We supply mobile bases to firms that build delivery robots for offices, hotels and clinics. They need a low, self-driving indoor delivery robot base on which they bolt their own cabinet or shelves. It drives among people all day, finds its own way, returns to its dock and never goes down a staircase. Anyone must be able to stop it with a flat hand, and push it aside when it is dead. The cabinet covers the top, so the base must see and be charged without using that space. The battery and drive wheels must be replaceable with the cabinet in place. Floors are dry, hard or carpeted, and dusty.

| Need | Target or limit |
|---|---|
| Yearly volume | 300 |
| Footprint | 600 x 600 mm at most |
| Height without cabinet | 420 mm at most |
| Mass without cabinet | 40 kg at most |
| Payload | 50 kg, its centre 150 mm above the top |
| Speed | 1.2 m/s |
| Running time, cabinet's own draw apart | 8 h |
| Ramp, laden | climb 1 in 12, and hold there without power |
| Door sill, laden | 6 mm |
| Stop from full speed, laden, when power is cut | within 0.6 m |
| Open stairs ahead | stop before them from full speed |
| View of obstacles | 240° in all |
| Contact at the front | sensed below 30 N |
| Cabinet fixing (given) | two M6 screws on the centre line, 294 mm apart |
| Cabinet supply (given) | 24 V, 5 A; Ethernet on M12 D-coded |
| Dock (given) | two level contacts, 82 and 146 mm above the floor, 29 V, 5 A; infrared beacons |

## Design

**What 85 kg asks of two wheels**

I allow 35 kg for the base, so the laden robot weighs 85 kg, or 834 N. A 1 in 12 ramp asks 834 × 0.083 = 69 N, and rolling resistance of 0.03 adds 25 N. On 165 mm wheels, 94 N is 3.9 N m each. At 1.2 m/s they turn at 139 rpm.

A hub motor rated at 8 N m and 200 rpm does this without a gearbox. An inboard gearmotor loses on room: between the uprights that carry the running gear and a 150 mm wide battery there are 26 mm on each side. Each hub has two sealed ball bearings, an encoder and a spring-applied 6 N m brake that grips whenever its coil is dead.

**Keeping the tyres on the floor**

The drive wheels stand in the middle, so the robot turns on the spot, with a caster near each corner. If all six wheels were fixed to the frame, a 6 mm sill under the front casters would lift the tyres 6 × 176/304 = 3.5 mm off the floor. Sprung drive wheels lose too. The laden tyres should bear about 340 N, and springs set for that would carry the whole empty base, 343 N.

So each drive wheel shares a milled aluminium rocker with the rear caster behind it. The pivot lies 78 mm behind the axle. Of the load on the frame, 128/206 reaches the pivots and 98/176 of that the tyres. With the wheels' own weight this makes about 340 N laden, and it grows with the payload. Five degrees each way lets a wheel stand 10 mm above or below the casters' plane. Rubber buffers end the swing.

Each rocker turns on a 12 mm shoulder screw in two oil-filled bronze bushes. A pivot carries 230 N, but the tyre pushes up 64 mm outboard of it, so the outer bush bears about 430 N, or 430/(12 × 16) = 2.2 MPa.

The pivot's place also decides whether the front rears up. With the payload 150 mm above the top, the mass on the frame is centred about 320 mm above the pivots, so the front lifts at 9.81 × 78/320 = 2.4 m/s². Rated torque gives 194 N, or 2.3 m/s², and the brakes 1.7. Peak torque could lift it, so the controller keeps to 1 m/s².

**A straight path for the payload**

The cabinet's two M6 screws go through the 6 mm aluminium top plate into captive nuts in a 5 mm payload plate. Spacers as thick as the plastic cover pass through it, so the joint stays firm when the plastic creeps. Four hexagon posts carry the payload plate, each straight over a folded 3 mm steel upright on the 4 mm steel base plate.

The front casters hang under a separate 5 mm deck. I size it for a 7 mm sill. At full speed that is estimated to strike a caster with 2,200 N and stress the deck to about 350 MPa beside the stem, so it is S355 steel, whose yield of 355 MPa leaves almost nothing over, and may still take a slight set. It must be made thicker beside the stems, and worked out for repeated sills.

**Seeing from under someone else's cabinet**

A scanner on top would be hidden by the cabinet. Low at the front, it would have the running gear behind it. I put it in a 24 mm slit below the cover, scanning at 272 mm. Only the four posts cross the slit. The view reaches about 58° behind each side, and the front posts shade about 9° each: 180 + 116 − 18 = 278°. Sonars in front and at the sides catch glass.

Two range sensors above the slit's ceiling look out through it, 20° down, and meet the floor 860 mm ahead of the front casters' contact. At 1 m/s² with 0.1 s of delay the robot would stop in 720 + 120 = 840 mm, which leaves only 20. So when either loses the floor, the controller sets the wheel brakes, which stop it in 420 + 120 = 540 mm. It may then go on at 0.2 m/s, where four floor sensors near the front casters take over; two more watch the rear. From that speed the brakes stop it in 20 + 12 = 32 mm, and an edge met aslant leaves a front caster about 38.

**A bumper that is only the last switch**

A band on a floating steel carrier senses a push from ahead, also at a corner, with two microswitches. Two springs hold it forward with about 6 N each. It trips after 2 mm and meets rubber buffers after 8. With 0.1 s of delay, those last 6 mm stop a laden robot only from about 0.05 m/s: 5 mm of delay and 0.05²/(2 × 1.7) = 0.7 mm of braking. So the controller brings it down to 0.05 m/s by 100 mm before anything that the scanner or sonars see ahead, and begins 720 + 120 + 100 = 940 mm away. What they miss is met faster, at worst with 85 × 1.2²/2 = 61 J, which two 15 mm rubber buffers can't take. This hazard is open: the force on a person must be worked out, and a deeper bumper or further sensors drawn to suit.

**Power, dock and leads**

The battery holds 24 V × 20 Ah = 480 Wh. At an average of 59 W it lasts 8.1 h. Two nickel-plated brass bars stand 9 mm proud of the rear at the dock's heights, on a sprung holder with 4 mm of travel. Diodes keep them dead to the touch.

A stop button at the rear alone would be out of reach of the person whom the robot drives toward, so a second one sits in the cover's front, between the light bars. Their closed contacts lie in series and feed the drive relay, the motor driver's enable input and the brakes, so opening either stops the robot whatever the software does.

A held release button lifts the brakes for pushing and keeps the drives off. With a blown main or board fuse, or a pack that has cut out, the main battery can't lift them. So eight CR123A lithium cells on the middle deck feed the button through a diode. Both brakes take 0.5 A, and 1.4 Ah gives that for 2.8 h.

Motor leads leave through the hollow axles and rise in a bend that gives with the rocker. Leads to the top run up the closed rear, behind the slit. Cover, well and charge contacts unplug at one bracket and at the computer's back. The cabinet's sockets sit in a well under the top plate's opening.

**Making 300 a year**

The frame's sheet parts are laser cut, and folded where needed, which takes no dies of their own. Slots in the base plate locate the uprights, and so the axles. Steel stays where the running gear, bumper, dock and shell screws load it; the middle deck, payload plate and sensor brackets are aluminium to hold the mass down.

The cover and bumper are vacuum formed in 3 mm ABS with 2° of draft, then routed. The front and rear shells curve one way only, so they are cut flat and draped hot. Light bars and control panel combine a flush curved face, a bonding flange and a hollow, so they are moulded; the small gauge bezel is printed in nylon. Rockers, axle caps and charge bars are milled; posts and acetal guides are turned. Motors, casters, battery, driver, computer and sensors are bought.

**Building and servicing it**

The base plate takes the rear uprights, rockers, battery tray, front frame and casters, then the bumper's mechanism. Battery and charge contacts slide in from the rear. The middle deck arrives with its driver, fuses and relay; boards, computer, reserve cells and scanner follow, and every plug on the deck, save those of the well and cover, is made before the slit closes over them. Then come the well, payload plate, cover and top plate, and last the wheels, shells and bumper.

With the robot raised, a wheel drops out through the base plate after four screws, once its leads are unplugged at the driver. The battery leaves rearward once the rear shell, the charge contacts and two strap screws are off. Boards, computer and reserve cells lie under the top, so reaching them means removing the cabinet. Unused cells keep for about ten years, but a way to tell from outside that they are drained must still be found.

**Check against the brief**

- Volume: the processes suit 300 a year; not costed.
- Footprint and height: met, 510 x 532 mm and 366 mm over the screw heads.
- Mass: 35 kg estimated; to be weighed.
- Payload: the front stays down at rated torque, narrowly; to be tested with a cabinet.
- Speed: met, 200 rpm gives 1.7 m/s.
- Running time: 8.1 h by calculation, with nothing spare for ageing; to be tested. It needs pauses: laden at full speed, rolling takes 25 × 1.2 = 30 W and the electronics about 26 W before any losses, so I must ask the buyer for the day's duty. A cabinet drawing its full 5 A cuts it to 480/179 = 2.7 h. A worn pack misses the 8 h: it takes 25 Ah to keep 480 Wh at four fifths of capacity, which adds about 1 kg and needs room still to be found.
- Ramp: met, 3.9 of 8 N m; the brakes hold 145 N against 69 N.
- Sill: open until the caster deck is stiffened, then to be tested. From a stand it asks about 200 N and a tyre friction of nearly 0.8, so a smooth floor needs a run-up of about 0.3 m/s.
- Power-off stop: 0.42 m plus 0.12 m of delay, 0.54 m; to be tested. It needs a friction of about 0.5. An empty base skids sooner.
- Stairs: 540 of 860 mm on the wheel brakes, which leaves 320; to be tested, as it needs the same friction as the power-off stop.
- View: met, about 278°.
- Contact force: about 12 N of spring plus friction; to be tested.
- Cabinet fixing and supply: met, with M6 nuts 294 mm apart, 24 V through a 7 A fuse and an M12 D-coded socket. The M6 x 20 screws must be exchanged for longer ones to suit the cabinet's foot.
- Dock: met, bars at 82 and 146 mm, with two infrared receivers between them.
- Battery with the cabinet on: met, 150 mm wide between pivot screw ends 170 mm apart. Wheels: to be tested, as their leads must be unplugged under the deck.
- Stopping by hand: met at the rear, where the button stands about 4.5 mm proud of the cover, and in front, where it stands 19 mm proud. The front one ends 6 mm behind the bumper's face, so a blow that takes up the bumper's whole 8 mm can press it too; it must then be twisted free.
- Pushing it when dead: met while the pack gives voltage. With a blown fuse or a pack that has cut out, the reserve cells lift the brakes for 2.8 h by calculation; to be tested on the cells alone, as they may sag to about 21 V under load.
- Carpet and dust: not shown. Rolling resistance on carpet must be measured, and grip on dusty floors; below 0.5 the tyres need another compound. Cleaning of the unfiltered fan and the sensors must be worked out.

**Still open**

The model that follows doesn't have this yet:
- Before release: the larger pack and its room, even if a new 20 Ah one lasts 8 h in the test; the stiffer caster deck; the answer to a blow at full speed; an outside sign that the reserve cells are drained; and a way to clean the fan and sensors.

design.py (build123d, millimetres) builds the pieces and their assembly, and ends with product, the parts list, where each made piece names the folder of its shop programs. Its other words: bodies: what moves as one, the first standing still; joins: how the copies of a body hold; joints: a tree, each at 0 in the pose drawn; holds_by: the pair that keeps a setting, or hand, or load; stops: copies that meet at the end of a range; followers: pushed along until they touch; rolls: how it runs on the floor; springs: their two ends; cables: drawn only; order: each copy with the way it comes from, and how far; show: about six seconds of the product at work; along: threaded on before the wire is fixed; carries: the load of its use; yearly: how many are made in a year; spec: the ratings, loads, sizes and flows of such a product; drives: what moves each axis; tools: tool points with their payload. Part 1 of 4:

FILE: design.py
"""Indoor delivery robot base: two braked hub motors on rockers, four casters, a floating bumper and a lidar slit. +y is forward."""
import functools
import math

from build123d import *


# ---------------------------------------------------------------- sizes

# Skin: a rounded square in plan; heights count from the floor
WIDTH, LENGTH, CORNER = 480, 500, 190
CORNER_X, CORNER_Y = WIDTH / 2 - CORNER, LENGTH / 2 - CORNER
WALL = 3  # ABS sheet
SKIRT_Z, APRON_Z, SILL_Z, LINTEL_Z, ROOF_Z = 22, 127, 260, 284, 354
ROOF_EDGE = 7
DRAFT = 2  # the formed cover and bumper lean in
SEAM, SEAM_Y, SLIT_END_Y, SLIT_END_X, SLIT_END_R = 1, 28, -180, 190, 5
PRY_W, PRY_H, PRY_ANGLES = 24, 4, (227, 313)  # notches in the rear shell's top edge, behind the slit's ends
FRONT_SHELL_SCREWS = [(41, 230), (41, 150)]  # y, z
REAR_SHELL_SCREWS = [(15, 230), (15, 62)]
SLIT_SCREWS = [(178, 136), (-178, 136), (193, -116), (-193, -116)]

# Top plate and well
PLATE_INSET, PLATE_T, PLATE_EDGE, PLATE_SCREW_Y = 72, 6, 4, 147
OPENING_W, OPENING_FRONT, OPENING_REAR = 206, 96, -46
TAB_W, TAB_REAR, OPENING_R, NOTCH_R = 76, -104, 5, 14
HEAD_POCKET_D, HEAD_POCKET_H = 12, 3.8  # room for screw heads under the plate
WELL_W, WELL_L, WELL_Y, WELL_H = 214, 208, -4, 67
WELL_LIGHT_Z, WELL_LIGHT_W, WELL_LIGHT_H = 336, 50, 12  # the lamp's window, in the right wall
PANE_T, PANE_LAP, LAMP_STANDOFF_H, WELL_SOCKET_X, WELL_SOCKET_Z = 2, 3, 20, 24, 326
WELL_SCREW_X, WELL_SCREW_Y = 80, 55

# Lights, gauge and rear controls
BAR_L, BAR_H, BAR_Z, BAR_ANGLES = 140, 20, 318, (45, 135)
BAR_BOARD_R, BAR_BOSS_H = 168, 12  # the LED board stands this far from the corner's centre
MOULD_WALL, PANEL_T, BOSS_D = 2.5, 3, 6
GAUGE_W, GAUGE_H, GAUGE_R, GAUGE_Z, GAUGE_ANGLE = 54, 32, 4, 331, 238
GAUGE_BACK_R, GAUGE_EAR = 170, 33
LIP_T, LIP_W, GLUE_GAP = 2, 6, 0.3  # bonding flanges behind the wall
RECESS_W, RECESS_H, RECESS_R, RECESS_Z = 196, 74, 12, 307
PANEL_W, PANEL_H, PANEL_Y, PANEL_Z = 187, 61, -234, 308
STOP_AT, POWER_AT, SOCKET_AT, PORT_AT = (0, 304), (56, 304), (-56, 320), (-56, 294)  # x, z
STOP_D, POWER_D, SOCKET_D = 22, 19, 16  # IEC 60947-5-1 22 mm button, 19 mm button, GX16 socket
RELEASE_AT, RELEASE_D = (77, 320), 16  # the brake release, a 16 mm button
OUTLET_D, DATA_D = 19, 16  # in the well: GX20 socket, and IEC 61076-2-101 M12 socket with an M16 body
STOP_H, STOP_STROKE, PORT_W, PORT_H = 19, 3, 18, 9  # the rear mushroom stands just proud of the cover, for a flat palm

# Sonars
SONAR_Z, SONAR_ANGLE, SONAR_D, SLEEVE_D, SLEEVE_RIM_D = 182, 48, 26, 30, 35
SONAR_L, SLEEVE_GRIP = 24, 0.6
EYE_D, EYE_PITCH, EYE_Y, EYE_Z = 16, 26, 2, 210
SIDE_SONAR_X, SIDE_SONAR_HOLE = 216.5, 18

# Charge contacts
CONTACT_L, CONTACT_H, CONTACT_PROUD, CONTACT_Z, CONTACT_PITCH = 106, 12, 9, 114, 64
CONTACT_R, CONTACT_EDGE = 2, 1
CONTACT_SLOT = (CONTACT_L + 2, CONTACT_H + 2, CONTACT_R + 1)
DOCK_EYE_X, DOCK_EYE_D = 19, 8
CONTACT_DEPTH, CONTACT_SCREW_X, CONTACT_TAP, CONTACT_DRILL, CONTACT_TRAVEL = 20, 20, 8, 11, 4
HOLDER_W, HOLDER_H, HOLDER_T, HOLDER_R, HOLDER_WINDOW = 110, 84, 10, 6, (24, 16, 5)
HOLDER_Y = -LENGTH / 2 - CONTACT_PROUD + CONTACT_DEPTH
PIN_X, PIN_D, PIN_L = 41, 8, 40  # ISO 7379 shoulder screws
PIN_BUSH_BORE, PIN_BUSH_D, PIN_BUSH_TAIL = 8.2, 11, 13  # the bore closes 0.1 when the bush is pressed in
CONTACT_BRACKET_Y, CONTACT_BRACKET_W, CONTACT_BRACKET_TOP = HOLDER_Y + PIN_L, 104, 132
CONTACT_FOOT_X, CONTACT_FOOT_W = 66, 152  # the foot's screws stand beside the holder
CONTACT_SPRING = dict(wire=1, outer=16, active_coils=6, free_length=47, fitted_length=PIN_L - HOLDER_T)

# Bumper
BUMPER_PROUD, BUMPER_TRAVEL, BUMPER_END_Y = 15, 8, 48
BUMPER_Z0, BUMPER_Z1, BUMPER_SLOPE, BUMPER_BLEND, BUMPER_END_R = 32, 124, 16, 12, 7
CARRIER_Z, CARRIER_R, CARRIER_END_Y, CARRIER_NOTCH, LOBE_R = 104, 160, 117, (120, 106), 24
EAR_ANGLES, EAR_R, EAR_W, BLOCK_H = (22, 78), 188, 30, 10
GUIDE_AT, SUPPORT_AT, GUIDE_PLAY, SUPPORT_PLAY = (178, 128), (92, 198), 0.4, 3  # only the rear pair guides, so a blow on a corner turns the bumper
GUIDE_D, GUIDE_BASE_D, GUIDE_RUN, DISC_T = 12, 25, 15, 3  # the slots run on while the buffers are squeezed
LUG_W, LUG_TOP, LUG_BUFFER_Z, NUT_WINDOW = 48, 128, 117, 28
ANCHOR_STUD, CARRIER_STUD = (58, 236), (72, 183)  # the springs run outboard of the switches' levers
HOOK_SEAT_Z, HOOK_GAP, HOOK_SEAT_FLATS = 112, 1, 7  # each hook lies between a spacer and a lock nut
SPRING_STUD_D, SPRING_WIRE = 4, 0.8
HOOK_REACH = SPRING_STUD_D / 2 + SPRING_WIRE  # a hook bears on the far side of its stud, and the spring's lengths count over both hooks
BUMPER_SPRING = dict(wire=SPRING_WIRE, outer=8, active_coils=33, free_length=42, fitted_length=round(math.dist(ANCHOR_STUD, CARRIER_STUD) + 2 * HOOK_REACH, 2))

# Lever switches: the tip trips them 3 in, and can go 4 further
SWITCH_L, SWITCH_DEPTH, SWITCH_T, SWITCH_HOLES = 28, 16, 10.3, (22.2, 10.3)  # miniature microswitch
LEVER_AT, LEVER_L, LEVER_W, LEVER_TIP, LEVER_TRAVEL = (-12, -1.5), 40, 4.3, 2.5, 7
BUMPER_SWITCH_X, BUMPER_PRESSED, DOCK_PRESSED = 20, 5, 1.5  # the bumper lets go of its switches after 2, the contacts trip theirs after 1.5

# Running gear
WHEEL_D, WHEEL_W, TRACK = 165, 50, 380
AXLE_D, AXLE_FLATS, AXLE_END, CLAMP_GAP = 16, 14, 86, 0.5
CAP_W, CAP_L, CAP_T, CAP_R, CAP_SCREW_X, CAP_SCREW_Y = 36, 48, 10, 4, 9, 16
CASTER_X, CASTER_Y, CASTER_H, CASTER_D, CASTER_W, TRAIL = 126, 152, 95, 75, 25, 24
STEM_D, STEM_L, CASTER_ROOM = 10, 35, 66
# A rocker on each side shares the load between the drive wheel and the rear caster, so the tyres bear two fifths of the laden weight (a third in reverse).
# The pivots lie so far back that, with 50 kg centred 150 above the top plate, neither the brakes (145 N) nor rated torque (194 N) lift the front casters
PIVOT_Y, PIVOT_Z, PIVOT_D, PIVOT_L, ROCK = -78, 62, 12, 50, 5  # ISO 7379 shoulder screws; degrees each way
ROCKER_NOSE, ROCKER_TAIL, ROCKER_TOP, ROCKER_PLAY = 36, -170, 115, 0.5
THROAT_Y, BELLY_Y, BELLY_Z, PAD_Y = -40, (-68, -86), 48, -108  # the rocker's underside clears the swivelling caster by 5
BUSH_D, BUSH_L, BUSH_RIM_D, BUSH_RIM_T, PRESS = 17, 16, 22, 2.5, 0.05
BUFFER_D, BUFFER_H, BUFFER_STUD, BUFFER_ARM, BUFFER_SPACER = 20, 15, 10, 45, 55

# Frame
THIN, THICK = 2, 3  # sheet
BASE_Z, BASE_T, BASE_INSET, WHEEL_ROOM = 25, 4, 5, 3
DECK_Z, DECK_INSET = 190, 8
UPRIGHT_W, UPRIGHT_Y, UPRIGHT_NECK_Y, UPRIGHT_KNEES, FLANGE_Y = PIVOT_L, 94, 60, (80, 120), 64
UPRIGHT_FOOT_Y, UPRIGHT_TAB_Y, TAB_PLAY = (38, 60), (68, 80), 0.4
REAR_WEB_Y, REAR_WEB_Z, REAR_HEEL_Z = 100, 122, 46  # the rear cheeks widen above their heels to take the pivot
FOOT_L, FOOT_HOLE = 23, 13
CASTER_DECK_T, CASTER_DECK_Y, CASTER_DECK_NOSE, LOWER_POST_AT = 5, 108, (66, 246), (58, 200)
SIDE_Y0, SIDE_TAB_Y, SIDE_Y1, SIDE_TOP, SIDE_HOLE_X, SIDE_FOOT_X, SIDE_FOOT_HOLES = -40, -20, 52, 240, 225, 217, (-30, 40)
POST_X, POST_Y, POST_FLATS, POST_HOLE_D = CASTER_X, 76, 19, 24  # each post stands straight over an upright
PAYLOAD_T, PAYLOAD_INSET, SPACER_D = 5, 80, 22
COVER_SCREW_X, COVER_SCREW_Y, COVER_HOLE_D, HANGER_X, HANGER_Y = 70, 138, 5, 120, 118
CLIP_X, CLIP_T, CLIP_L, CLIP_H, CLIP_PLAY, CLIP_LEAD = 38, 10, 18, 24, 0.5, 2
BASE_TOP, DECK_TOP, CEILING_TOP, PAYLOAD_Z = BASE_Z + BASE_T, DECK_Z + THICK, LINTEL_Z + THIN, ROOF_Z - WALL - PAYLOAD_T
AXLE_Z, CASTER_DECK_TOP, CARRIER_TOP = WHEEL_D / 2, CASTER_H + CASTER_DECK_T, CARRIER_Z + THICK
SEAT_Z, ROCKER_W = AXLE_Z - AXLE_FLATS / 2 + CLAMP_GAP, UPRIGHT_W - 2 * THICK - 2 * BUSH_RIM_T - ROCKER_PLAY

# Electrics
BATTERY_W, BATTERY_L, BATTERY_H, PAD_T, PAD_SQUEEZE = 150, 190, 105, 4, 1
BATTERY_Z, STRAP_H = BASE_TOP + THIN + PAD_T - PAD_SQUEEZE, BATTERY_H + 2 * (PAD_T - PAD_SQUEEZE)
BATTERY_PLAY, TRAY_LIP, STRAP_W, STRAP_HOLE_X, STRAP_HOLE_Y, STRAP_END = 1, 25, 60, 18, 111, 121
HOOK_W, HOOK_Z, HOOK_END, TRAY_WALL_Y, TRAY_WALL_W, TRAY_STUD = 40, 44, 110, 102, 56, (43, 110)  # the strap hooks into the tray's front wall
BATTERY_SOCKET = (-52, 88)  # x, and height on its rear face
PAD_W, PAD_L, PAD_R = STRAP_W - 10, BATTERY_L - 10, 5
FUSE_AT, FUSE_HOLE, TAP_FUSE_AT, TAP_FUSE_HOLE, RELAY_AT, RELAY_HOLE = (-75, -190), 30, (-86, -216), 19, (75, -190), 21  # under the deck's rear
PRECHARGE_FUSE_AT = (86, -216)  # beside the relay
CLIFF_AT, CLIFF_HOLE, CLIFF_WINDOW, CLIFF_H = ((205, 108), (42, 229)), 14, 12, 12  # floor sensors
REAR_CLIFF_AT, CONTACT_TOE_Y = (42, -232), -242  # the rear pair stands on the contact bracket's foot, and leaves with it
# Two stair sensors above the slit's ceiling look out through the slit, and meet the floor 860 ahead of the front casters, in the tyres' tracks
STAIR_AT, STAIR_TURN, STAIR_DIP = (60, 164), 10, 20  # degrees outward and downward
STAIR_SIZE, STAIR_HOLE, STAIR_RISE, STAIR_WINDOW_W, STAIR_WINDOW_Y = (35, 18, 13), 13, 16, 28, (28, 74)
STAIR_BRACKET_W, STAIR_FOOT_X = 36, 10
HARNESS = {"cover": (-101, 16), "well": (-123, 10), "contacts": (-145, 12)}  # x and poles of the sockets that the loose units plug into
HARNESS_Y, HARNESS_Z, HARNESS_TOP, HARNESS_FOOT, HARNESS_W, HARNESS_L, POLE_PITCH = -160, 222, 246, 20, 10, 22, 4.2
FAN_AT, FAN_HOLES, FAN_D = (165, 0), 50, 56  # it blows down through the deck, toward the base plate's openings
DRIVER_HOLE_X, DRIVER_HOLE_Y, DRIVER_PLUG_Z = 70, 30, 172
COMPUTER_AT, COMPUTER_HOLE_X, COMPUTER_HOLE_Y = (0, -120), 76, 35
RESERVE_AT, RESERVE_HOLE, RESERVE_SIZE = (-100, 128), 42, (72, 38, 38)  # cells that lift the brakes when the battery can't
LIDAR_Y, LIDAR_Z, LIDAR_D, LIDAR_HOLES, LIDAR_POST_X, LIDAR_POST_Y = 145, 241, 72, 40, 42, 30  # scan plane at 272
GROMMET_D, GROMMETS = 32, [(0, 88), (-172, 98), (-172, -98), (0, -205)]
CABLE_CLIP_W, CABLE_CLIP_BORE, CABLE_CLIP_RISE, MOTOR_CLIP_AT, ROOF_CLIP_AT = 14, 5.4, 6, (75, 135), (185, 60)
STOP_LANE = [(85, 217), (170, 180), (205, 90), (205, -90), (150, -190)]  # the front stop's leads pass round the payload plate, so that the cover lifts off with them
STOP_SIDE_CLIPS, STOP_FRONT_CLIP = [(205, 60), (205, -60)], (60, 217)
LEAD_CLIP_HOLE, LEAD_CLIP_BORE, LEAD_CLIP_RISE = 5, 3.1, 5  # push-in clips under the caster deck
LEAD_ROW_X, LEAD_ROW_Y, LEAD_RUN_Y = (92, 142, 192), 117, (140, 205)  # they hold the floor sensors' leads above the casters
ANTENNA_Z, SHAFT_Y = 322, -195  # leads run up behind the lidar slit
BOARD_T, BOARD_R, BOARD_HOLE_D, STANDOFF_H, BOARD_MARGIN = 1.6, 2, 3.2, 10, 5
BOARD_Z = DECK_Z + STANDOFF_H
CONTROLLER_AT, CONTROLLER_SIZE = (0, 10), (120, 84)
CONTROLLER_PLUGS = {"left sonar": (-41, 35), "left bumper": (-27, 35), "front sonar": (-13, 35), "CAN": (12, 35), "right bumper": (26, 35), "right sonar": (41, 35),
                    "dock eyes": (-41, -35), "dock switch": (-27, -35), "computer": (-13, -35), "well light": (12, -35), "left light": (26, -35), "right light": (40, -35),
                    "power": (-53, 12), "left side": (-53, -18), "right side": (53, 13), "stair": (53, -1), "floor": (53, -15), "rear floor": (44, -8)}
POWER_BOARD_AT, POWER_BOARD_SIZE = (-168, 0), (84, 130)
POWER_PLUGS = {"battery": (4, 56), "relay": (-21, 57), "controller": (35, 26), "computer": (35, -22), "bars": (-25, -56), "socket": (-8, -56), "payload": (16, -56),
               "panel": (-36, 40), "enable": (-36, 17), "brakes": (24, 58), "release": (37, 49), "fan": (35, -40), "reserve": (36, 38)}
BATTERY_PLUG_PITCH = 7.2  # XT60
LIGHT_BOARD_SIZE, LIGHT_HOLE_X = (110, 18), 50
DOCK_BOARD_SIZE, DOCK_HOLE_X, DOCK_HOLE_Y = (60, 34), 25, 11

# Screw holes
CLEAR = {3: 3.4, 4: 4.5, 5: 5.5, 6: 6.6, 10: 10.5}
CLINCH = {3: (4.2, 6.3, 1.5), 4: (5.4, 7.9, 2), 5: (6.4, 8.7, 2), 6: (8.7, 11, 4)}  # shank and hole, body, height
BUTTON_HEAD = {3: (5.7, 1.65, 2), 4: (7.6, 2.2, 2.5), 5: (9.5, 2.75, 3), 6: (10.5, 3.3, 4)}  # ISO 7380: across, high, key
CAP_HEAD = {6: (10, 6, 5)}  # ISO 4762
SHOULDER = {8: (6, 11, 13, 5.5, 4), 12: (10, 16, 18, 9, 6)}  # ISO 7379: thread and its length, head across and high, key
LOCK_NUT = {4: (7, 3.2, 5), 5: (8, 4.7, 6.2), 6: (10, 5.2, 7), 10: (16, 8.4, 11.4)}  # ISO 10511: flats, body, height
WASHER = (20, 2)  # ISO 7089 M10
M6_TAP, M6_DRILL, M6_CORE = 18, 22, 5  # blind M6 holes
PILOT_D, PILOT_DEPTH = 2.3, 9  # for 2.9 mm tapping screws

UP, DOWN, FRONT, REAR, RIGHT, LEFT = (0, 0, 1), (0, 0, -1), (0, 1, 0), (0, -1, 0), (1, 0, 0), (-1, 0, 0)
ON_FLOOR = (Align.CENTER, Align.CENTER, Align.MIN)
HANGING = (Align.CENTER, Align.CENTER, Align.MAX)
CUT, KEEP = Mode.SUBTRACT, Mode.INTERSECT


# ---------------------------------------------------------------- patterns and sketches

def pair(x, y):
    return [(x, y), (-x, y)]


def quad(x, y, about=(0, 0)):
    return [(about[0] + i * x, about[1] + j * y) for i, j in ((1, 1), (-1, 1), (-1, -1), (1, -1))]


def seen_from(place, points):
    """Points of a piece, in the plan of the robot."""
    return [tuple((place * Pos(*p)).position)[:2] for p in points]


def corner_plane(angle, z, shift=0):
    """Stands at the centre of the corner that the angle points into, and faces outward."""
    out = Vector(1, 0, 0).rotate(Axis.Z, angle)
    centre = (math.copysign(CORNER_X, out.X), math.copysign(CORNER_Y, out.Y) + shift, z)
    return Plane(centre, x_dir=Vector(UP).cross(out), z_dir=out)


def board_holes(size, about=(0, 0)):
    """Four corners, and the middles of the long sides."""
    x, y = size[0] / 2 - BOARD_MARGIN, size[1] / 2 - BOARD_MARGIN
    return quad(x, y, about) + [(about[0] + k * x * (y > x), about[1] + k * y * (x > y)) for k in (1, -1)]


def plan(offset):
    """The body's outline, grown by offset."""
    with BuildSketch() as sketch:
        RectangleRounded(WIDTH + 2 * offset, LENGTH + 2 * offset, CORNER + offset)
    return sketch.sketch


def holes(points, d, plane=Plane.XY):
    with BuildSketch(plane) as sketch:
        with Locations(*points):
            Circle(d / 2)
    return sketch.sketch


def folded(plane, points, t):
    """A sheet folded along the middle line through points; the inside radius is one thickness."""
    line = [Vector(p) for p in points]
    normals = [Vector(UP).cross(b - a).normalized() * t / 2 for a, b in zip(line, line[1:])]
    shifts = [normals[0], *((a + b) / (1 + a.dot(b) / a.dot(a)) for a, b in zip(normals, normals[1:])), normals[-1]]
    with BuildSketch(plane) as sketch:
        with BuildLine():
            Polyline(*(p + s for p, s in zip(line, shifts)), *(p - s for p, s in zip(line[::-1], shifts[::-1])), close=True)
        make_face()
        for k in range(1, len(line) - 1):
            inward = shifts[k] * math.copysign(1, normals[k - 1].cross(normals[k]).Z)
            for corner, radius in ((line[k] + inward, t), (line[k] - inward, 2 * t)):
                fillet(sketch.vertices().sort_by_distance(corner)[0], radius)
    return sketch.sketch


def hexagon(flats, z=0):
    with BuildSketch(Plane.XY.offset(z)) as sketch:
        RegularPolygon(flats / 2, 6, major_radius=False)
    return sketch.sketch


def tube(outer, bore, length):
    with BuildPart() as part:
        Cylinder(outer / 2, length, align=ON_FLOOR)
        Hole(bore / 2)
    return part.part


def coil(spring):
    return tube(spring["outer"], spring["outer"] - 2 * spring["wire"], spring["fitted_length"])


def pan(width, length, height, t):
    """A floor on z = 0 with four walls folded up, and relieved corners."""
    with BuildPart() as part:
        for plane, span, run in ((Plane.XZ, width, length), (Plane.YZ, length, width)):
            wall = span / 2 - t / 2
            extrude(folded(plane, [(-wall, height), (-wall, t / 2), (wall, t / 2), (wall, height)], t), run / 2 - 2.5 * t, both=True)
    return part.part


def turned(points, axis=Axis.Z):
    """A body of revolution from (radius, height) points."""
    with BuildPart() as part:
        with BuildSketch(Plane(axis.position, x_dir=FRONT, z_dir=Vector(FRONT).cross(axis.direction))):
            with BuildLine():
                Polyline(*points, close=True)
            make_face()
        revolve(axis=axis)
    return part.part


@functools.cache
def cover_form(depth=0, below=0):
    """The top cover as a solid, so far under its skin."""
    lean = below * math.tan(math.radians(DRAFT))
    with BuildPart() as part:
        extrude(Pos(Z=SILL_Z - below) * plan(lean - depth), ROOF_Z - depth - SILL_Z + below, taper=DRAFT)
        fillet(part.edges().group_by(Axis.Z)[-1], ROOF_EDGE - depth)
    return part.part


@functools.cache
def bumper_form(depth=0, below=0):
    """The bumper as a solid, so far under its skin."""
    lean, top = math.tan(math.radians(DRAFT)), BUMPER_Z1 - depth
    with BuildPart() as part:
        extrude(Pos(0, BUMPER_TRAVEL, BUMPER_Z0 - below) * plan(BUMPER_PROUD - depth + below * lean), top - BUMPER_Z0 + below, taper=DRAFT)
        chamfer(part.edges().group_by(Axis.Z)[-1], BUMPER_SLOPE - depth * (2 - math.sqrt(2)))
        rims = part.edges().filter_by(lambda edge: edge.bounding_box().size.Z < 0.01 and edge.center().Z > BUMPER_Z0 + 1)
        fillet(rims, BUMPER_BLEND - depth)
        back = Plane((0, BUMPER_END_Y + depth, BUMPER_Z0), x_dir=RIGHT, z_dir=(0, 1, -lean))
        split(bisect_by=back)
        end = part.faces().filter_by(GeomType.PLANE).sort_by(Axis.Y)[0]
        fillet(end.edges().sort_by(Axis.Z)[1:], BUMPER_END_R - depth)
    return part.part


# Where pieces meet, in the plan of the robot
CASTERS = quad(CASTER_X, CASTER_Y)
SIDES = [Rot(Z=0), Rot(Z=180)]
UPRIGHTS = [Location((x, 0, 0), 0 if y > 0 else 180) for x, y in CASTERS]
UPRIGHT_FOOT_HOLES = pair(UPRIGHT_W / 2 - THICK - FOOT_HOLE, sum(UPRIGHT_FOOT_Y) / 2)
UPRIGHT_FEET = [p for place in UPRIGHTS for p in seen_from(place, UPRIGHT_FOOT_HOLES)]
UPRIGHT_TABS = [p for place in UPRIGHTS for p in seen_from(place, pair((UPRIGHT_W - THICK) / 2, sum(UPRIGHT_TAB_Y) / 2))]
LOWER_POSTS = pair(*LOWER_POST_AT)
ROCKER_BUFFERS = quad(CASTER_X, BUFFER_ARM, (0, PIVOT_Y))
SIDE_FEET = [(k * SIDE_HOLE_X, y) for k in (1, -1) for y in SIDE_FOOT_HOLES]
CLIFFS = [p for at in CLIFF_AT for p in pair(*at)]
REAR_CLIFFS = pair(*REAR_CLIFF_AT)
CLIFF_SCREWS, REAR_CLIFF_SCREWS = ([(x + k * CLIFF_HOLE, y) for x, y in sensors for k in (1, -1)] for sensors in (CLIFFS, REAR_CLIFFS))
LEAD_ROW = [p for x in LEAD_ROW_X for p in pair(x, LEAD_ROW_Y)]
LEAD_RUNS = [(k * CLIFF_AT[1][0], y) for k in (1, 0, -1) for y in LEAD_RUN_Y]
STAIR_BRACKETS = [Location((x, y, 0), -math.copysign(STAIR_TURN, x)) for x, y in pair(*STAIR_AT)]
STAIR_FOOT_HOLES = pair(STAIR_FOOT_X, -FOOT_HOLE)
STAIR_SCREWS = [p for place in STAIR_BRACKETS for p in seen_from(place, STAIR_FOOT_HOLES)]
STAIR_SEAT = Plane((0, 0, THIN / 2), x_dir=LEFT, z_dir=Vector(FRONT).rotate(Axis.X, -STAIR_DIP)).location * Pos(0, STAIR_RISE, THIN / 2)
EYES_Y = (EYE_Y + EYE_PITCH / 2, EYE_Y - EYE_PITCH / 2)
SIDE_TABS = [(k * SIDE_HOLE_X, y) for k in (1, -1) for y in EYES_Y]
STRAP_FEET, TRAY_FEET = pair(STRAP_HOLE_X, -STRAP_HOLE_Y), pair(*TRAY_STUD)
CONTACT_FEET = pair(CONTACT_FOOT_X, CONTACT_BRACKET_Y - FOOT_HOLE)
LEVER_FREE = LEVER_TIP + LEVER_TRAVEL - LEVER_AT[1]
BUMPER_SWITCH_Y = CORNER_Y + CARRIER_R + LEVER_FREE - BUMPER_PRESSED
DOCK_SWITCH_Y = HOLDER_Y + HOLDER_T + LEVER_FREE - DOCK_PRESSED
SWITCHES = [Location((x, y, shelf + SWITCH_T / 2), (0, turn, 0)) for x, y, shelf, turn in (
    (BUMPER_SWITCH_X, BUMPER_SWITCH_Y, CASTER_DECK_TOP, 0), (-BUMPER_SWITCH_X, BUMPER_SWITCH_Y, CASTER_DECK_TOP, 180), (LEVER_AT[0] + LEVER_L, DOCK_SWITCH_Y, CONTACT_BRACKET_TOP, 180))]
SWITCH_SCREWS = quad(SWITCH_HOLES[0] / 2, SWITCH_HOLES[1] / 2, (0, SWITCH_DEPTH / 2))[::2]
BUMPER_SWITCH_HOLES = [p for place in SWITCHES[:2] for p in seen_from(place, SWITCH_SCREWS)]
DOCK_SWITCH_HOLES = seen_from(SWITCHES[2], SWITCH_SCREWS)
GUIDES = pair(*GUIDE_AT) + pair(*SUPPORT_AT)
EARS = [Location((math.copysign(CORNER_X, 90 - a), CORNER_Y + BUMPER_TRAVEL, 0), a) for a in (*EAR_ANGLES, *(180 - a for a in EAR_ANGLES))]
EAR_HOLES = [seen_from(place, [(EAR_R, 0)])[0] for place in EARS]
FUSE_AND_RELAY_SCREWS = [(x + k * hole, y) for (x, y), hole in ((FUSE_AT, FUSE_HOLE), (TAP_FUSE_AT, TAP_FUSE_HOLE), (PRECHARGE_FUSE_AT, TAP_FUSE_HOLE), (RELAY_AT, RELAY_HOLE))
                         for k in (1, -1)]
HARNESS_X = [x for x, poles in HARNESS.values()]
HARNESS_SCREWS = [((a + b) / 2, HARNESS_Y - HARNESS_FOOT / 2 - THIN) for a, b in zip(HARNESS_X, HARNESS_X[1:])]
FAN_SCREWS = quad(FAN_HOLES / 2, FAN_HOLES / 2, FAN_AT)
DRIVER_SCREWS = quad(DRIVER_HOLE_X, DRIVER_HOLE_Y)
COMPUTER_SCREWS = quad(COMPUTER_HOLE_X, COMPUTER_HOLE_Y, COMPUTER_AT)
RESERVE_SCREWS = [(RESERVE_AT[0] + k * RESERVE_HOLE, RESERVE_AT[1]) for k in (1, -1)]
DECK_STANDOFFS = board_holes(CONTROLLER_SIZE, CONTROLLER_AT) + board_holes(POWER_BOARD_SIZE, POWER_BOARD_AT)
LIDAR_POSTS = quad(LIDAR_POST_X, LIDAR_POST_Y, (0, LIDAR_Y))
POSTS = quad(POST_X, POST_Y)
PLATE_SCREWS = [(0, PLATE_SCREW_Y), (0, -PLATE_SCREW_Y)]
COVER_SCREWS = quad(COVER_SCREW_X, COVER_SCREW_Y)
HANGERS = quad(HANGER_X, HANGER_Y)
WELL_SCREWS = quad(WELL_SCREW_X, WELL_SCREW_Y, (0, WELL_Y))
WELL_REAR = WELL_Y - WELL_L / 2
SHELL_CLIPS = quad(CLIP_X, LENGTH / 2 - WALL)
SONAR_PLANES = [corner_plane(SONAR_ANGLE, SONAR_Z).offset(CORNER), Plane((0, LENGTH / 2, SONAR_Z), z_dir=FRONT), corner_plane(180 - SONAR_ANGLE, SONAR_Z).offset(CORNER)]
BAR_PLANES = [corner_plane(angle, BAR_Z) for angle in BAR_ANGLES]
GAUGE_PLANE = corner_plane(GAUGE_ANGLE, GAUGE_Z)
PANEL_PLANE = Plane.XZ.offset(-PANEL_Y)
FRONT_STOP_PLANE = Plane((0, LENGTH / 2 - (BAR_Z - SILL_Z) * math.tan(math.radians(DRAFT)), BAR_Z), x_dir=LEFT, z_dir=Vector(FRONT).rotate(Axis.X, DRAFT))  # on the cover's leaning front
CONTACT_HEIGHTS = (CONTACT_Z + CONTACT_PITCH / 2, CONTACT_Z - CONTACT_PITCH / 2)


# ---------------------------------------------------------------- skin

def shell_band(z0, keep):
    """The wall ahead of the side seam, or behind it."""
    with BuildPart() as part:
        with BuildSketch(Plane.XY.offset(z0)):
            add(plan(0))
            add(plan(-WALL), mode=CUT)
        extrude(amount=SILL_Z - z0)
        split(bisect_by=Plane((0, SEAM_Y + keep * SEAM / 2, 0), z_dir=(0, keep, 0)))
    return part.part


def make_front_shell():
    with BuildPart() as part:
        add(shell_band(APRON_Z, 1))
        for plane in SONAR_PLANES:
            extrude(holes([(0, 0)], SLEEVE_D, plane), 2 * WALL, both=True, mode=CUT)
        extrude(holes(FRONT_SHELL_SCREWS, CLEAR[4], Plane.YZ), WIDTH, both=True, mode=CUT)
    return part.part


def make_rear_shell():
    with BuildPart() as part:
        add(shell_band(SKIRT_Z, -1))
        extrude(holes(REAR_SHELL_SCREWS, CLEAR[4], Plane.YZ), WIDTH, both=True, mode=CUT)
        extrude(holes([(y, EYE_Z) for y in EYES_Y], EYE_D + 1, Plane.YZ), WIDTH, both=True, mode=CUT)
        with BuildSketch(Plane.XZ):
            with Locations(*[(0, z) for z in CONTACT_HEIGHTS]):
                RectangleRounded(*CONTACT_SLOT)
            with Locations(*pair(DOCK_EYE_X, CONTACT_Z)):
                Circle(DOCK_EYE_D / 2)
        with BuildSketch(*[corner_plane(angle, SILL_Z) for angle in PRY_ANGLES]):
            Rectangle(PRY_W, 2 * PRY_H)
        extrude(amount=LENGTH, mode=CUT)
    return part.part


def well_window():
    with BuildSketch() as sketch:
        with Locations((0, WELL_Y)):
            RectangleRounded(WELL_W + 2, WELL_L + 2, 4)
    return sketch.sketch


def make_top_cover():
    with BuildPart() as part:
        add(cover_form())
        add(cover_form(WALL, 5), mode=CUT)
        split(bisect_by=Plane.XY.offset(SILL_Z + SEAM))
        with BuildSketch(Plane.YZ):  # the lidar slit
            with Locations((SLIT_END_Y, LINTEL_Z)):
                RectangleRounded(LENGTH, LINTEL_Z, SLIT_END_R, align=(Align.MIN, Align.MAX))
        extrude(amount=WIDTH, both=True, mode=CUT)
        with BuildSketch(Plane.XY.offset(ROOF_Z)):  # under the top plate
            add(well_window())
            add(holes(POSTS + PLATE_SCREWS, SPACER_D + 1))
            add(holes(COVER_SCREWS, COVER_HOLE_D))
        extrude(amount=-WALL, mode=CUT)
        with BuildSketch(*BAR_PLANES):
            SlotOverall(BAR_L, BAR_H)
        with BuildSketch(GAUGE_PLANE):
            RectangleRounded(GAUGE_W, GAUGE_H, GAUGE_R)
        with BuildSketch(Plane.XZ):
            with Locations((0, RECESS_Z)):
                RectangleRounded(RECESS_W, RECESS_H, RECESS_R)
        extrude(amount=LENGTH / 2 + 5, mode=CUT)
        extrude(holes([(0, 0)], STOP_D + 0.4, FRONT_STOP_PLANE), 2 * WALL, both=True, mode=CUT)
    return part.part


def top_opening():
    with BuildSketch() as sketch:
        right = [(TAB_W / 2, TAB_REAR), (TAB_W / 2, OPENING_REAR), (OPENING_W / 2, OPENING_REAR), (OPENING_W / 2, OPENING_FRONT)]
        Polygon(*right, *[(-x, y) for x, y in right[::-1]], align=None)
        notches = sketch.vertices().filter_by(lambda v: abs(v.X) < TAB_W and abs(v.Y - OPENING_REAR) < 1)
        fillet(sketch.vertices() - notches, OPENING_R)
        fillet(sketch.vertices().filter_by(lambda v: abs(v.X) < TAB_W and abs(v.Y - OPENING_REAR) < 1), NOTCH_R)
    return sketch.sketch


def make_top_plate():
    with BuildPart() as part:
        extrude(plan(-PLATE_INSET), PLATE_T)
        fillet(part.edges().group_by(Axis.Z)[-1], PLATE_EDGE)
        extrude(top_opening(), PLATE_T, dir=UP, mode=CUT)
        extrude(holes(PLATE_SCREWS, CLEAR[6]), PLATE_T, mode=CUT)
        extrude(holes(POSTS + COVER_SCREWS, HEAD_POCKET_D), HEAD_POCKET_H, mode=CUT)
    return part.part


def make_bumper():
    with BuildPart() as part:
        add(bumper_form())
        add(bumper_form(WALL, 5), mode=CUT)
        extrude(plan(0), APRON_Z, mode=CUT)
    return part.part


def window_insert(plane, pane, flange, draft=0):
    """Fills a window of the cover flush, with a flange that is bonded behind the wall; in the window's own frame."""
    skin, inside, behind = (plane.to_local_coords(cover_form(depth, 5 * bool(depth))) for depth in (0, WALL, WALL + LIP_T))
    with BuildPart() as lip:
        extrude(flange, LENGTH)
        add(inside, mode=KEEP)
    with BuildPart() as part:
        extrude(pane, LENGTH - pane.center().Z, taper=draft)
        add(skin, mode=KEEP)
        add(lip.part)
        add(behind, mode=CUT)
    return part.part


@functools.cache
def make_light_bar():
    seat = Plane.XY.offset(BAR_BOARD_R)
    with BuildSketch(seat) as pane:
        SlotOverall(BAR_L - 2 * GLUE_GAP, BAR_H - 2 * GLUE_GAP)
    with BuildSketch() as flange:
        SlotOverall(BAR_L + 2 * LIP_W, BAR_H + 2 * LIP_W)
    with BuildPart() as hollow:
        with BuildSketch(seat):
            SlotOverall(BAR_L - 4, BAR_H - 4)
        extrude(amount=CORNER - BAR_BOARD_R, taper=1)
        add(BAR_PLANES[0].to_local_coords(cover_form(MOULD_WALL, 5)), mode=KEEP)
    with BuildPart() as part:
        add(window_insert(BAR_PLANES[0], pane.sketch, flange.sketch, draft=0.6))
        add(hollow.part, mode=CUT)
        extrude(holes(pair(LIGHT_HOLE_X, 0), BOSS_D, seat), BAR_BOSS_H, taper=-1)  # bosses for the LED board
        extrude(holes(pair(LIGHT_HOLE_X, 0), PILOT_D + 0.1, seat), BAR_BOSS_H - 2, taper=0.5, mode=CUT)
    return part.part


def make_gauge_bezel():
    with BuildSketch() as pane:
        RectangleRounded(GAUGE_W - 2 * GLUE_GAP, GAUGE_H - 2 * GLUE_GAP, GAUGE_R - GLUE_GAP)
    with BuildSketch() as flange:
        RectangleRounded(2 * (GAUGE_EAR + LIP_W), GAUGE_H - 1, 3)
    with BuildPart() as part:
        add(window_insert(GAUGE_PLANE, pane.sketch, flange.sketch))
        seat = Plane.XY.offset(GAUGE_BACK_R)  # bosses for the gauge
        extrude(holes(pair(GAUGE_EAR, 0), BOSS_D + 1, seat), 10)
        extrude(holes(pair(GAUGE_EAR, 0), PILOT_D, seat), PILOT_DEPTH, mode=CUT)
        with BuildSketch():
            RectangleRounded(GAUGE_W - 5, GAUGE_H - 5, 1.5)
        extrude(amount=LENGTH, mode=CUT)
    return part.part


def recess():
    """The room that the rear controls stand in."""
    with BuildPart() as part:
        with BuildSketch(PANEL_PLANE):
            with Locations((0, PANEL_Z)):
                RectangleRounded(PANEL_W, PANEL_H, RECESS_R - 4)
        with BuildSketch(Plane.XZ.offset(LENGTH / 2)):
            with Locations((0, RECESS_Z)):
                RectangleRounded(RECESS_W - 4, RECESS_H - 4, RECESS_R - 2)
        loft()
    return part.part


def make_control_panel():
    with BuildSketch() as pane:
        with Locations((0, RECESS_Z)):
            RectangleRounded(RECESS_W - 2 * GLUE_GAP, RECESS_H - 2 * GLUE_GAP, RECESS_R - GLUE_GAP)
    with BuildSketch() as flange:
        with Locations((0, RECESS_Z - 2)):
            RectangleRounded(RECESS_W + 2 * LIP_W, RECESS_H + 9, RECESS_R)
    with BuildPart() as part:
        with BuildSketch(PANEL_PLANE.offset(-PANEL_T)):
            with Locations((0, PANEL_Z)):
                RectangleRounded(PANEL_W + 2 * PANEL_T - 1, PANEL_H + 2 * PANEL_T - 1, RECESS_R - 2)
        with BuildSketch(Plane.XZ.offset(LENGTH / 2)):
            with Locations((0, RECESS_Z)):
                RectangleRounded(RECESS_W + 1, RECESS_H + 1, RECESS_R)
        loft()
        add(cover_form(WALL + LIP_T / 2, 5), mode=KEEP)
        add(Plane.XZ.from_local_coords(window_insert(Plane.XZ, pane.sketch, flange.sketch)))
        add(recess(), mode=CUT)
        with BuildSketch(PANEL_PLANE) as openings:
            for at, d in ((STOP_AT, STOP_D), (POWER_AT, POWER_D), (RELEASE_AT, RELEASE_D), (SOCKET_AT, SOCKET_D)):
                add(holes([at], d + 0.4))
            with Locations(PORT_AT):
                Rectangle(PORT_W + 0.4, PORT_H + 0.4)
        extrude(openings.sketch, -PANEL_T, mode=CUT)
    return part.part


def make_slit_floor():
    """Its rear edge is folded up to close the slit."""
    wall_y = SLIT_END_Y + THIN / 2
    with BuildPart() as part:
        with BuildSketch():
            add(plan(-WALL - SEAM))
            split(bisect_by=Plane((0, wall_y + 5, 0), z_dir=FRONT))
            add(holes(POSTS, POST_HOLE_D), mode=CUT)
            add(holes(SLIT_SCREWS, CLEAR[5]), mode=CUT)
            add(holes([(0, LIDAR_Y)], LIDAR_D + 4), mode=CUT)
        extrude(amount=THIN)
        extrude(folded(Plane.YZ, [(wall_y + 5, THIN / 2), (wall_y, THIN / 2), (wall_y, THIN + LINTEL_Z - SILL_Z - SEAM)], THIN), SLIT_END_X, both=True)
    return part.part


def make_slit_ceiling():
    with BuildPart() as part:
        with BuildSketch():
            add(plan(-2 * WALL))
            split(bisect_by=Plane((0, SLIT_END_Y + 6, 0), z_dir=FRONT))
            add(holes(POSTS, POST_HOLE_D), mode=CUT)
            add(holes(HANGERS, CLEAR[5]), mode=CUT)
            add(holes(WELL_SCREWS + STAIR_SCREWS, CLEAR[4]), mode=CUT)
            near, far = STAIR_WINDOW_Y
            with Locations(*[place * Pos(0, (near + far) / 2) for place in STAIR_BRACKETS]):  # the stair sensors' beams pass here
                RectangleRounded(STAIR_WINDOW_W, far - near, 4, mode=CUT)
        extrude(amount=THIN)
    return part.part


def make_well():
    lamp = Plane((WELL_W / 2, -WELL_Y, WELL_LIGHT_Z - CEILING_TOP), x_dir=FRONT, z_dir=RIGHT)
    with BuildPart() as part:
        add(pan(WELL_W, WELL_L, WELL_H, THIN))
        extrude(holes(quad(WELL_SCREW_X, WELL_SCREW_Y), CLINCH[4][0]), THIN, mode=CUT)
        with BuildSketch(lamp):
            RectangleRounded(WELL_LIGHT_W, WELL_LIGHT_H, 3)
            add(holes(pair(LIGHT_HOLE_X, 0), CLINCH[3][0]))
        extrude(amount=-THIN, mode=CUT)
        for x, d in ((-WELL_SOCKET_X, OUTLET_D), (WELL_SOCKET_X, DATA_D)):
            extrude(holes([(x, WELL_SOCKET_Z - CEILING_TOP)], d + 0.4, Plane.XZ), WELL_L, mode=CUT)
    return part.part


def make_well_pane():
    """Bonded all round outside the well's wall; it keeps fingers and spills off the lamp's board."""
    with BuildPart() as part:
        with BuildSketch():
            RectangleRounded(WELL_LIGHT_W + 4 * PANE_LAP, WELL_LIGHT_H + 2 * PANE_LAP, 2)
        extrude(amount=PANE_T)
    return part.part


def make_corner_seal():
    """A bead of sealant in an open corner of the well."""
    with BuildPart() as part:
        Box(2.5 * THIN, 2.5 * THIN, WELL_H, align=(Align.MAX, Align.MAX, Align.MIN))
        fillet(part.edges().filter_by(Axis.Z).sort_by_distance((0, 0, 0))[0], 1.5 * THIN)
    return part.part


def make_shell_clip():
    """Its back, x = 0, is bonded to a shell; its mouth slides over the deck's edge."""
    jaw, throat = THICK / 2 + CLIP_PLAY, DECK_INSET - WALL - CLIP_PLAY
    with BuildPart() as part:
        with BuildSketch():
            half = [(throat, jaw), (CLIP_L - 2 * CLIP_LEAD, jaw), (CLIP_L, jaw + CLIP_LEAD), (CLIP_L, CLIP_H / 2), (0, CLIP_H / 2)]
            Polygon(*half, *[(x, -y) for x, y in half[::-1]], align=None)
        extrude(amount=CLIP_T / 2, both=True)
    return part.part


def make_bumper_block():
    """Bonded inside the band's corner, screwed under an ear of the carrier; the screw is its origin."""
    band = CORNER + BUMPER_PROUD - WALL - (CARRIER_Z - BUMPER_Z0) * math.tan(math.radians(DRAFT))
    with BuildPart() as part:
        with BuildSketch():
            with Locations((-8, 0)):
                Rectangle(30, EAR_W, align=(Align.MIN, Align.CENTER))
            with Locations((-EAR_R, 0)):
                Circle(band, mode=KEEP)
            Circle(CLEAR[4] / 2, mode=CUT)
        extrude(amount=-BLOCK_H)
    return part.part


# ---------------------------------------------------------------- frame

def make_base_plate():
    with BuildPart() as part:
        with BuildSketch() as sketch:
            add(plan(-BASE_INSET))
            for k, at in enumerate(CASTERS):  # room for the casters to swivel
                with Locations(Location(at, 45 + 90 * k) * Pos(CASTER_ROOM, 0)):
                    SlotCenterToCenter(2 * CASTER_ROOM, 2 * CASTER_ROOM, mode=CUT)
            fillet(sketch.vertices().filter_by(lambda v: min(abs(v.X), abs(v.Y)) > CORNER_Y + 1 and math.hypot(abs(v.X) - CORNER_X, abs(v.Y) - CORNER_Y) > CORNER - BASE_INSET - 0.1), 4)
            with Locations(*pair(TRACK / 2, 0)):  # each wheel drops out here with its axle and cap
                RectangleRounded(WHEEL_W + 2 * WHEEL_ROOM, WHEEL_D + 2 * WHEEL_ROOM, 12, mode=CUT)
            with Locations(*pair(TRACK / 2 - AXLE_END / 2, 0)):
                RectangleRounded(AXLE_END + 2 * WHEEL_ROOM, CAP_L + 2 * WHEEL_ROOM, 6, mode=CUT)
            with Locations(*UPRIGHT_TABS):  # they locate the uprights, and with them both axles
                Rectangle(THICK + TAB_PLAY, UPRIGHT_TAB_Y[1] - UPRIGHT_TAB_Y[0] + TAB_PLAY, mode=CUT)
            add(holes(UPRIGHT_FEET + SIDE_FEET + TRAY_FEET, 5), mode=CUT)
            add(holes(LOWER_POSTS, 6), mode=CUT)
            add(holes(STRAP_FEET + CONTACT_FEET, CLINCH[5][0]), mode=CUT)
            add(holes(CLIFF_SCREWS, CLINCH[4][0]), mode=CUT)
            add(holes(CLIFFS, CLIFF_WINDOW), mode=CUT)
            with Locations(*REAR_CLIFFS):  # window, and room for the nuts
                SlotCenterToCenter(2 * CLIFF_HOLE, CLIFF_WINDOW, mode=CUT)
        extrude(amount=BASE_T)
    return part.part


def make_caster_deck():
    """Ties both front casters together; its tongues bear under the front uprights, and it carries the bumper."""
    nose_x, nose_y = CASTER_DECK_NOSE
    with BuildPart() as part:
        with BuildSketch() as sketch:
            add(plan(CARRIER_R - CORNER))
            split(bisect_by=Plane((0, CASTER_DECK_Y, 0), z_dir=FRONT))
            with Locations((0, nose_y)):
                Rectangle(2 * nose_x, nose_y - CASTER_Y, align=(Align.CENTER, Align.MAX))
            with Locations(*pair(CASTER_X, FLANGE_Y)):
                Rectangle(UPRIGHT_W - 4 * THICK, CASTER_Y - FLANGE_Y, align=(Align.CENTER, Align.MIN))
            fillet(sketch.vertices(), 4)
            add(holes(CASTERS[:2], CLEAR[STEM_D]), mode=CUT)
            add(holes(POSTS[:2] + LOWER_POSTS, CLEAR[6]), mode=CUT)
            add(holes(GUIDES, CLINCH[5][0]), mode=CUT)
            add(holes(pair(*ANCHOR_STUD), SPRING_STUD_D), mode=CUT)
            add(holes(BUMPER_SWITCH_HOLES, 3), mode=CUT)
            add(holes(LEAD_ROW + LEAD_RUNS, LEAD_CLIP_HOLE), mode=CUT)
        extrude(amount=CASTER_DECK_T)
    return part.part


def upright_flange(web_y, z, way):
    """Folded from the web in between the cheeks; z is its outer face, and it looks up (1) or down (-1)."""
    web, level = web_y - THICK / 2, z - way * THICK / 2
    with BuildPart() as part:
        extrude(folded(Plane.YZ, [(FLANGE_Y, level), (web, level), (web, z - way * 3 * THICK)], THICK), UPRIGHT_W / 2 - 2.5 * THICK, both=True)
    return part.part


def upright(web_y, web_z):
    """A channel that stands on its cheeks, each with a tab and a foot; its web faces +y at web_y and begins at web_z."""
    cheek, web, relief = (UPRIGHT_W - THICK) / 2, web_y - THICK / 2, 2.5 * THICK
    back, sole, ankle, foot = web_y - relief, UPRIGHT_Y - relief, BASE_TOP + relief, BASE_TOP + THICK / 2
    widening = [(sole, REAR_HEEL_Z), (back, REAR_HEEL_Z + back - sole)] if back > sole else []
    (toe, heel), (tab0, tab1) = UPRIGHT_FOOT_Y, UPRIGHT_TAB_Y
    with BuildPart() as part:
        extrude(folded(Plane.XY.offset(web_z), [(-cheek, back), (-cheek, web), (cheek, web), (cheek, back)], THICK), DECK_Z - relief - web_z, dir=UP)
        with BuildSketch(Plane.YZ.offset(cheek), Plane.YZ.offset(-cheek)):
            Polygon((toe, ankle), (heel + THICK, ankle), (heel + THICK, BASE_TOP), (tab0, BASE_TOP), (tab0, BASE_Z + 1), (tab0 + 0.5, BASE_Z + 0.5), (tab1 - 0.5, BASE_Z + 0.5), (tab1, BASE_Z + 1),
                    (tab1, BASE_TOP), (sole, BASE_TOP), *widening, (back, DECK_Z), (UPRIGHT_NECK_Y, DECK_Z), (UPRIGHT_NECK_Y, UPRIGHT_KNEES[1]), (toe, UPRIGHT_KNEES[0]), align=None)
        extrude(amount=THICK / 2, both=True)
        for k in (1, -1):
            extrude(folded(Plane.XZ.offset(-toe), [(k * cheek, ankle), (k * cheek, foot), (k * (UPRIGHT_W / 2 - FOOT_L), foot)], THICK), heel - toe, dir=FRONT)
        add(upright_flange(web_y, DECK_Z, 1))
        extrude(holes(UPRIGHT_FOOT_HOLES, CLEAR[5], Plane.XY.offset(BASE_TOP)), THICK, mode=CUT)
        extrude(holes([(0, POST_Y)], 6, Plane.XY.offset(DECK_Z)), -THICK, mode=CUT)
    return part.part


def make_front_upright():
    with BuildPart() as part:
        add(upright(UPRIGHT_Y, CASTER_DECK_TOP + 2.5 * THICK))
        add(upright_flange(UPRIGHT_Y, CASTER_DECK_TOP, -1))
        extrude(holes([(0, POST_Y)], CLINCH[6][0], Plane.XY.offset(CASTER_DECK_TOP)), THICK, mode=CUT)
        extrude(holes([(0, LUG_BUFFER_Z)], CLINCH[6][0], Plane.XZ.offset(-UPRIGHT_Y)), THICK, mode=CUT)
    return part.part


def make_rear_upright():
    """The rocker swings between its cheeks, which are reamed in line after folding."""
    with BuildPart() as part:
        add(upright(REAR_WEB_Y, REAR_WEB_Z))
        extrude(holes([(-PIVOT_Y, PIVOT_Z)], PIVOT_D, Plane.YZ), UPRIGHT_W, both=True, mode=CUT)
    return part.part

def make_right_side_upright():
    """Takes the shells' screws; the sonar looks out through its notch."""
    web, foot, tab = WIDTH / 2 - WALL - THIN / 2, BASE_TOP + THIN / 2, DECK_Z - THIN / 2
    finger, relief = SEAM_Y - 1, 4
    with BuildPart() as part:
        angle = [(SIDE_FOOT_X, foot), (web, foot)]
        extrude(folded(Plane.XZ.offset(-SIDE_Y0), [*angle, (web, tab - 7)], THIN), finger - SIDE_Y0, dir=FRONT)
        extrude(folded(Plane.XZ.offset(-SIDE_TAB_Y), [(web, tab - 7), (web, tab), (SIDE_FOOT_X, tab)], THIN), finger - relief - SIDE_TAB_Y, dir=FRONT)
        extrude(folded(Plane.XZ.offset(-finger), [*angle, (web, SIDE_TOP)], THIN), SIDE_Y1 - finger, dir=FRONT)
        with Locations((web, finger, SIDE_TOP)):
            Box(THIN, 22, 19, align=(Align.CENTER, Align.MAX, Align.MAX))
        extrude(holes(FRONT_SHELL_SCREWS + REAR_SHELL_SCREWS, CLINCH[4][0], Plane.YZ), WIDTH, mode=CUT)
        extrude(holes(SIDE_FEET[:2], CLEAR[5], Plane.XY.offset(BASE_TOP)), THIN, mode=CUT)
        extrude(holes(SIDE_TABS[:2], CLINCH[4][0], Plane.XY.offset(DECK_Z)), -THIN, mode=CUT)
    return part.part


def make_left_side_upright():
    with BuildPart() as part:
        add(mirror(make_right_side_upright(), Plane.YZ, mode=Mode.PRIVATE))
    return part.part


def make_middle_deck():
    with BuildPart() as part:
        with BuildSketch():
            add(plan(-DECK_INSET))
            with Locations((0, LENGTH / 2)):  # notches for the sonars
                RectangleRounded(40, 64, 6, mode=CUT)
            with Locations(*pair(190, 218)):
                RectangleRounded(100, 100, 6, mode=CUT)
            add(holes(GROMMETS, GROMMET_D), mode=CUT)
            add(holes([FAN_AT], FAN_D - 2), mode=CUT)
            add(holes(POSTS, CLEAR[6]), mode=CUT)
            add(holes(ROCKER_BUFFERS, 6), mode=CUT)
            add(holes(SLIT_SCREWS + LIDAR_POSTS, CLEAR[5]), mode=CUT)
            add(holes(SIDE_TABS, CLEAR[4]), mode=CUT)
            add(holes(DRIVER_SCREWS + COMPUTER_SCREWS + RESERVE_SCREWS + FAN_SCREWS + FUSE_AND_RELAY_SCREWS + HARNESS_SCREWS, CLINCH[4][0]), mode=CUT)
            add(holes(DECK_STANDOFFS, CLINCH[3][0]), mode=CUT)
        extrude(amount=THICK)
    return part.part


def make_payload_plate():
    with BuildPart() as part:
        with BuildSketch():
            add(plan(-PAYLOAD_INSET))
            add(well_window(), mode=CUT)
            add(holes(POSTS, CLEAR[6]), mode=CUT)
            add(holes(PLATE_SCREWS, CLINCH[6][0]), mode=CUT)
            for points, thread in ((HANGERS, 5), (COVER_SCREWS, 4)):
                add(holes(points, thread), mode=CUT)
        extrude(amount=PAYLOAD_T)
    return part.part


def make_plate_spacer():
    """Carries the top plate through the cover, so that the plastic bears no payload."""
    with BuildPart() as part:
        Cylinder(SPACER_D / 2, WALL, align=ON_FLOOR)
        Hole(CLEAR[6] / 2)
    return part.part


def post(length):
    """Hexagon bar with a blind M6 thread in each end; a spanner draws it down on its stud."""
    face = POST_FLATS / 2 - 0.5
    with BuildPart() as part:
        extrude(hexagon(POST_FLATS), length)
        add(turned([(0, 0), (face, 0), (face + 3, 3), (face + 3, length - 3), (face, length), (0, length)]), mode=KEEP)
        for end in (Plane.XY.offset(length), Plane(z_dir=DOWN, origin=(0, 0, 0))):
            with Locations(end):
                CounterBoreHole(M6_CORE / 2, 3, M6_TAP, M6_DRILL)
    return part.part


def make_upper_post():
    return post(PAYLOAD_Z - DECK_TOP)


def make_lower_post():
    return post(CASTER_H - BASE_TOP)


def harness_size(poles):
    return HARNESS_W, poles / 2 * POLE_PITCH + 1


def make_plug_bracket():
    wall, foot, left, right = HARNESS_Y + THIN / 2, DECK_TOP + THIN / 2, min(HARNESS_X) - HARNESS_W - 3, max(HARNESS_X) + HARNESS_W + 3
    with BuildPart() as part:
        extrude(folded(Plane.YZ.offset(left), [(HARNESS_Y - HARNESS_FOOT, foot), (wall, foot), (wall, HARNESS_TOP)], THIN), right - left, dir=RIGHT)
        extrude(holes(HARNESS_SCREWS, CLEAR[4], Plane.XY.offset(DECK_TOP)), THIN, mode=CUT)
        with BuildSketch(Plane.XZ.offset(-HARNESS_Y)):
            for x, poles in HARNESS.values():
                with Locations((x, HARNESS_Z)):
                    Rectangle(*(size + 0.4 for size in harness_size(poles)))
        extrude(amount=-THIN, mode=CUT)
    return part.part


def make_lidar_plate():
    with BuildPart() as part:
        with BuildSketch():
            RectangleRounded(2 * LIDAR_POST_X + 18, 2 * LIDAR_POST_Y + 18, 8)
            add(holes(quad(LIDAR_POST_X, LIDAR_POST_Y), CLEAR[5]), mode=CUT)
            add(holes(quad(LIDAR_HOLES / 2, LIDAR_HOLES / 2), CLEAR[3]), mode=CUT)
        extrude(amount=THICK)
    return part.part


def make_sonar_bracket():
    """The face that carries the sonar is x = 0."""
    height = EYE_Z - DECK_TOP
    with BuildPart() as part:
        extrude(folded(Plane.XZ, [(WIDTH / 2 - DECK_INSET - SIDE_SONAR_X, THIN / 2), (-THIN / 2, THIN / 2), (-THIN / 2, height + 10)], THIN), 24, both=True)
        extrude(holes([(SIDE_HOLE_X - SIDE_SONAR_X, y - EYE_Y) for y in EYES_Y], CLEAR[4]), THIN, mode=CUT)
        extrude(holes(pair(SIDE_SONAR_HOLE, height), CLEAR[3], Plane.YZ), -THIN, mode=CUT)
    return part.part


def make_stair_bracket():
    """Its foot lies on z = 0; its wall leans forward, and aims the sensor at the floor."""
    top = Vector(0, STAIR_RISE + STAIR_SIZE[1] / 2).rotate(Axis.Z, -STAIR_DIP)
    with BuildPart() as part:
        extrude(folded(Plane.YZ, [(-FOOT_L, THIN / 2), (0, THIN / 2), (top.X, THIN / 2 + top.Y)], THIN), STAIR_BRACKET_W / 2, both=True)
        extrude(holes(STAIR_FOOT_HOLES, CLINCH[4][0]), THIN, mode=CUT)
        extrude(holes(pair(STAIR_HOLE, 0), CLEAR[3], Plane(STAIR_SEAT)), -THIN, mode=CUT)
    return part.part


def make_battery_tray():
    lip, wall, bend_y = BATTERY_W / 2 + BATTERY_PLAY + THIN / 2, TRAY_WALL_Y + THIN / 2, TRAY_WALL_Y - 3 * THIN
    with BuildPart() as part:
        extrude(folded(Plane.XZ, [(-lip, TRAY_LIP), (-lip, THIN / 2), (lip, THIN / 2), (lip, TRAY_LIP)], THIN), BATTERY_L / 2, both=True)
        with BuildSketch():
            with Locations((0, -STRAP_END)):
                RectangleRounded(STRAP_W, STRAP_END + bend_y, 4, align=(Align.CENTER, Align.MIN))
            with Locations(*[(x, y - 5) for x, y in TRAY_FEET]):
                RectangleRounded(24, 30, 4)
        extrude(amount=THIN)
        extrude(folded(Plane.YZ, [(bend_y - 4, THIN / 2), (wall, THIN / 2), (wall, TRAY_LIP)], THIN), TRAY_WALL_W / 2, both=True)
        with Locations((0, wall, HOOK_Z + THIN - BASE_TOP)):  # the strap's hook bears under the top of this slot
            Box(HOOK_W + 2, THIN, 2 * THIN, align=HANGING, mode=CUT)
        extrude(holes(STRAP_FEET + TRAY_FEET, CLEAR[5]), THIN, mode=CUT)
    return part.part


def make_battery_strap():
    """Hooked in front and screwed behind; its foot is z = 0."""
    leg, top, hook = BATTERY_L / 2 + BATTERY_PLAY + THIN / 2, STRAP_H + THIN / 2, HOOK_Z + THIN / 2 - BASE_TOP - THIN
    shoulder = hook + 4 * THIN
    with BuildPart() as part:
        extrude(folded(Plane.YZ, [(-STRAP_END, THIN / 2), (-leg, THIN / 2), (-leg, top), (leg, top), (leg, shoulder)], THIN), STRAP_W / 2, both=True)
        extrude(folded(Plane.YZ, [(leg, shoulder), (leg, hook), (HOOK_END, hook)], THIN), HOOK_W / 2, both=True)
        extrude(holes(STRAP_FEET, CLEAR[5]), THIN, mode=CUT)
    return part.part


def make_battery_pad():
    with BuildPart() as part:
        with BuildSketch():
            RectangleRounded(PAD_W, PAD_L, PAD_R)
        extrude(amount=PAD_T)
    return part.part
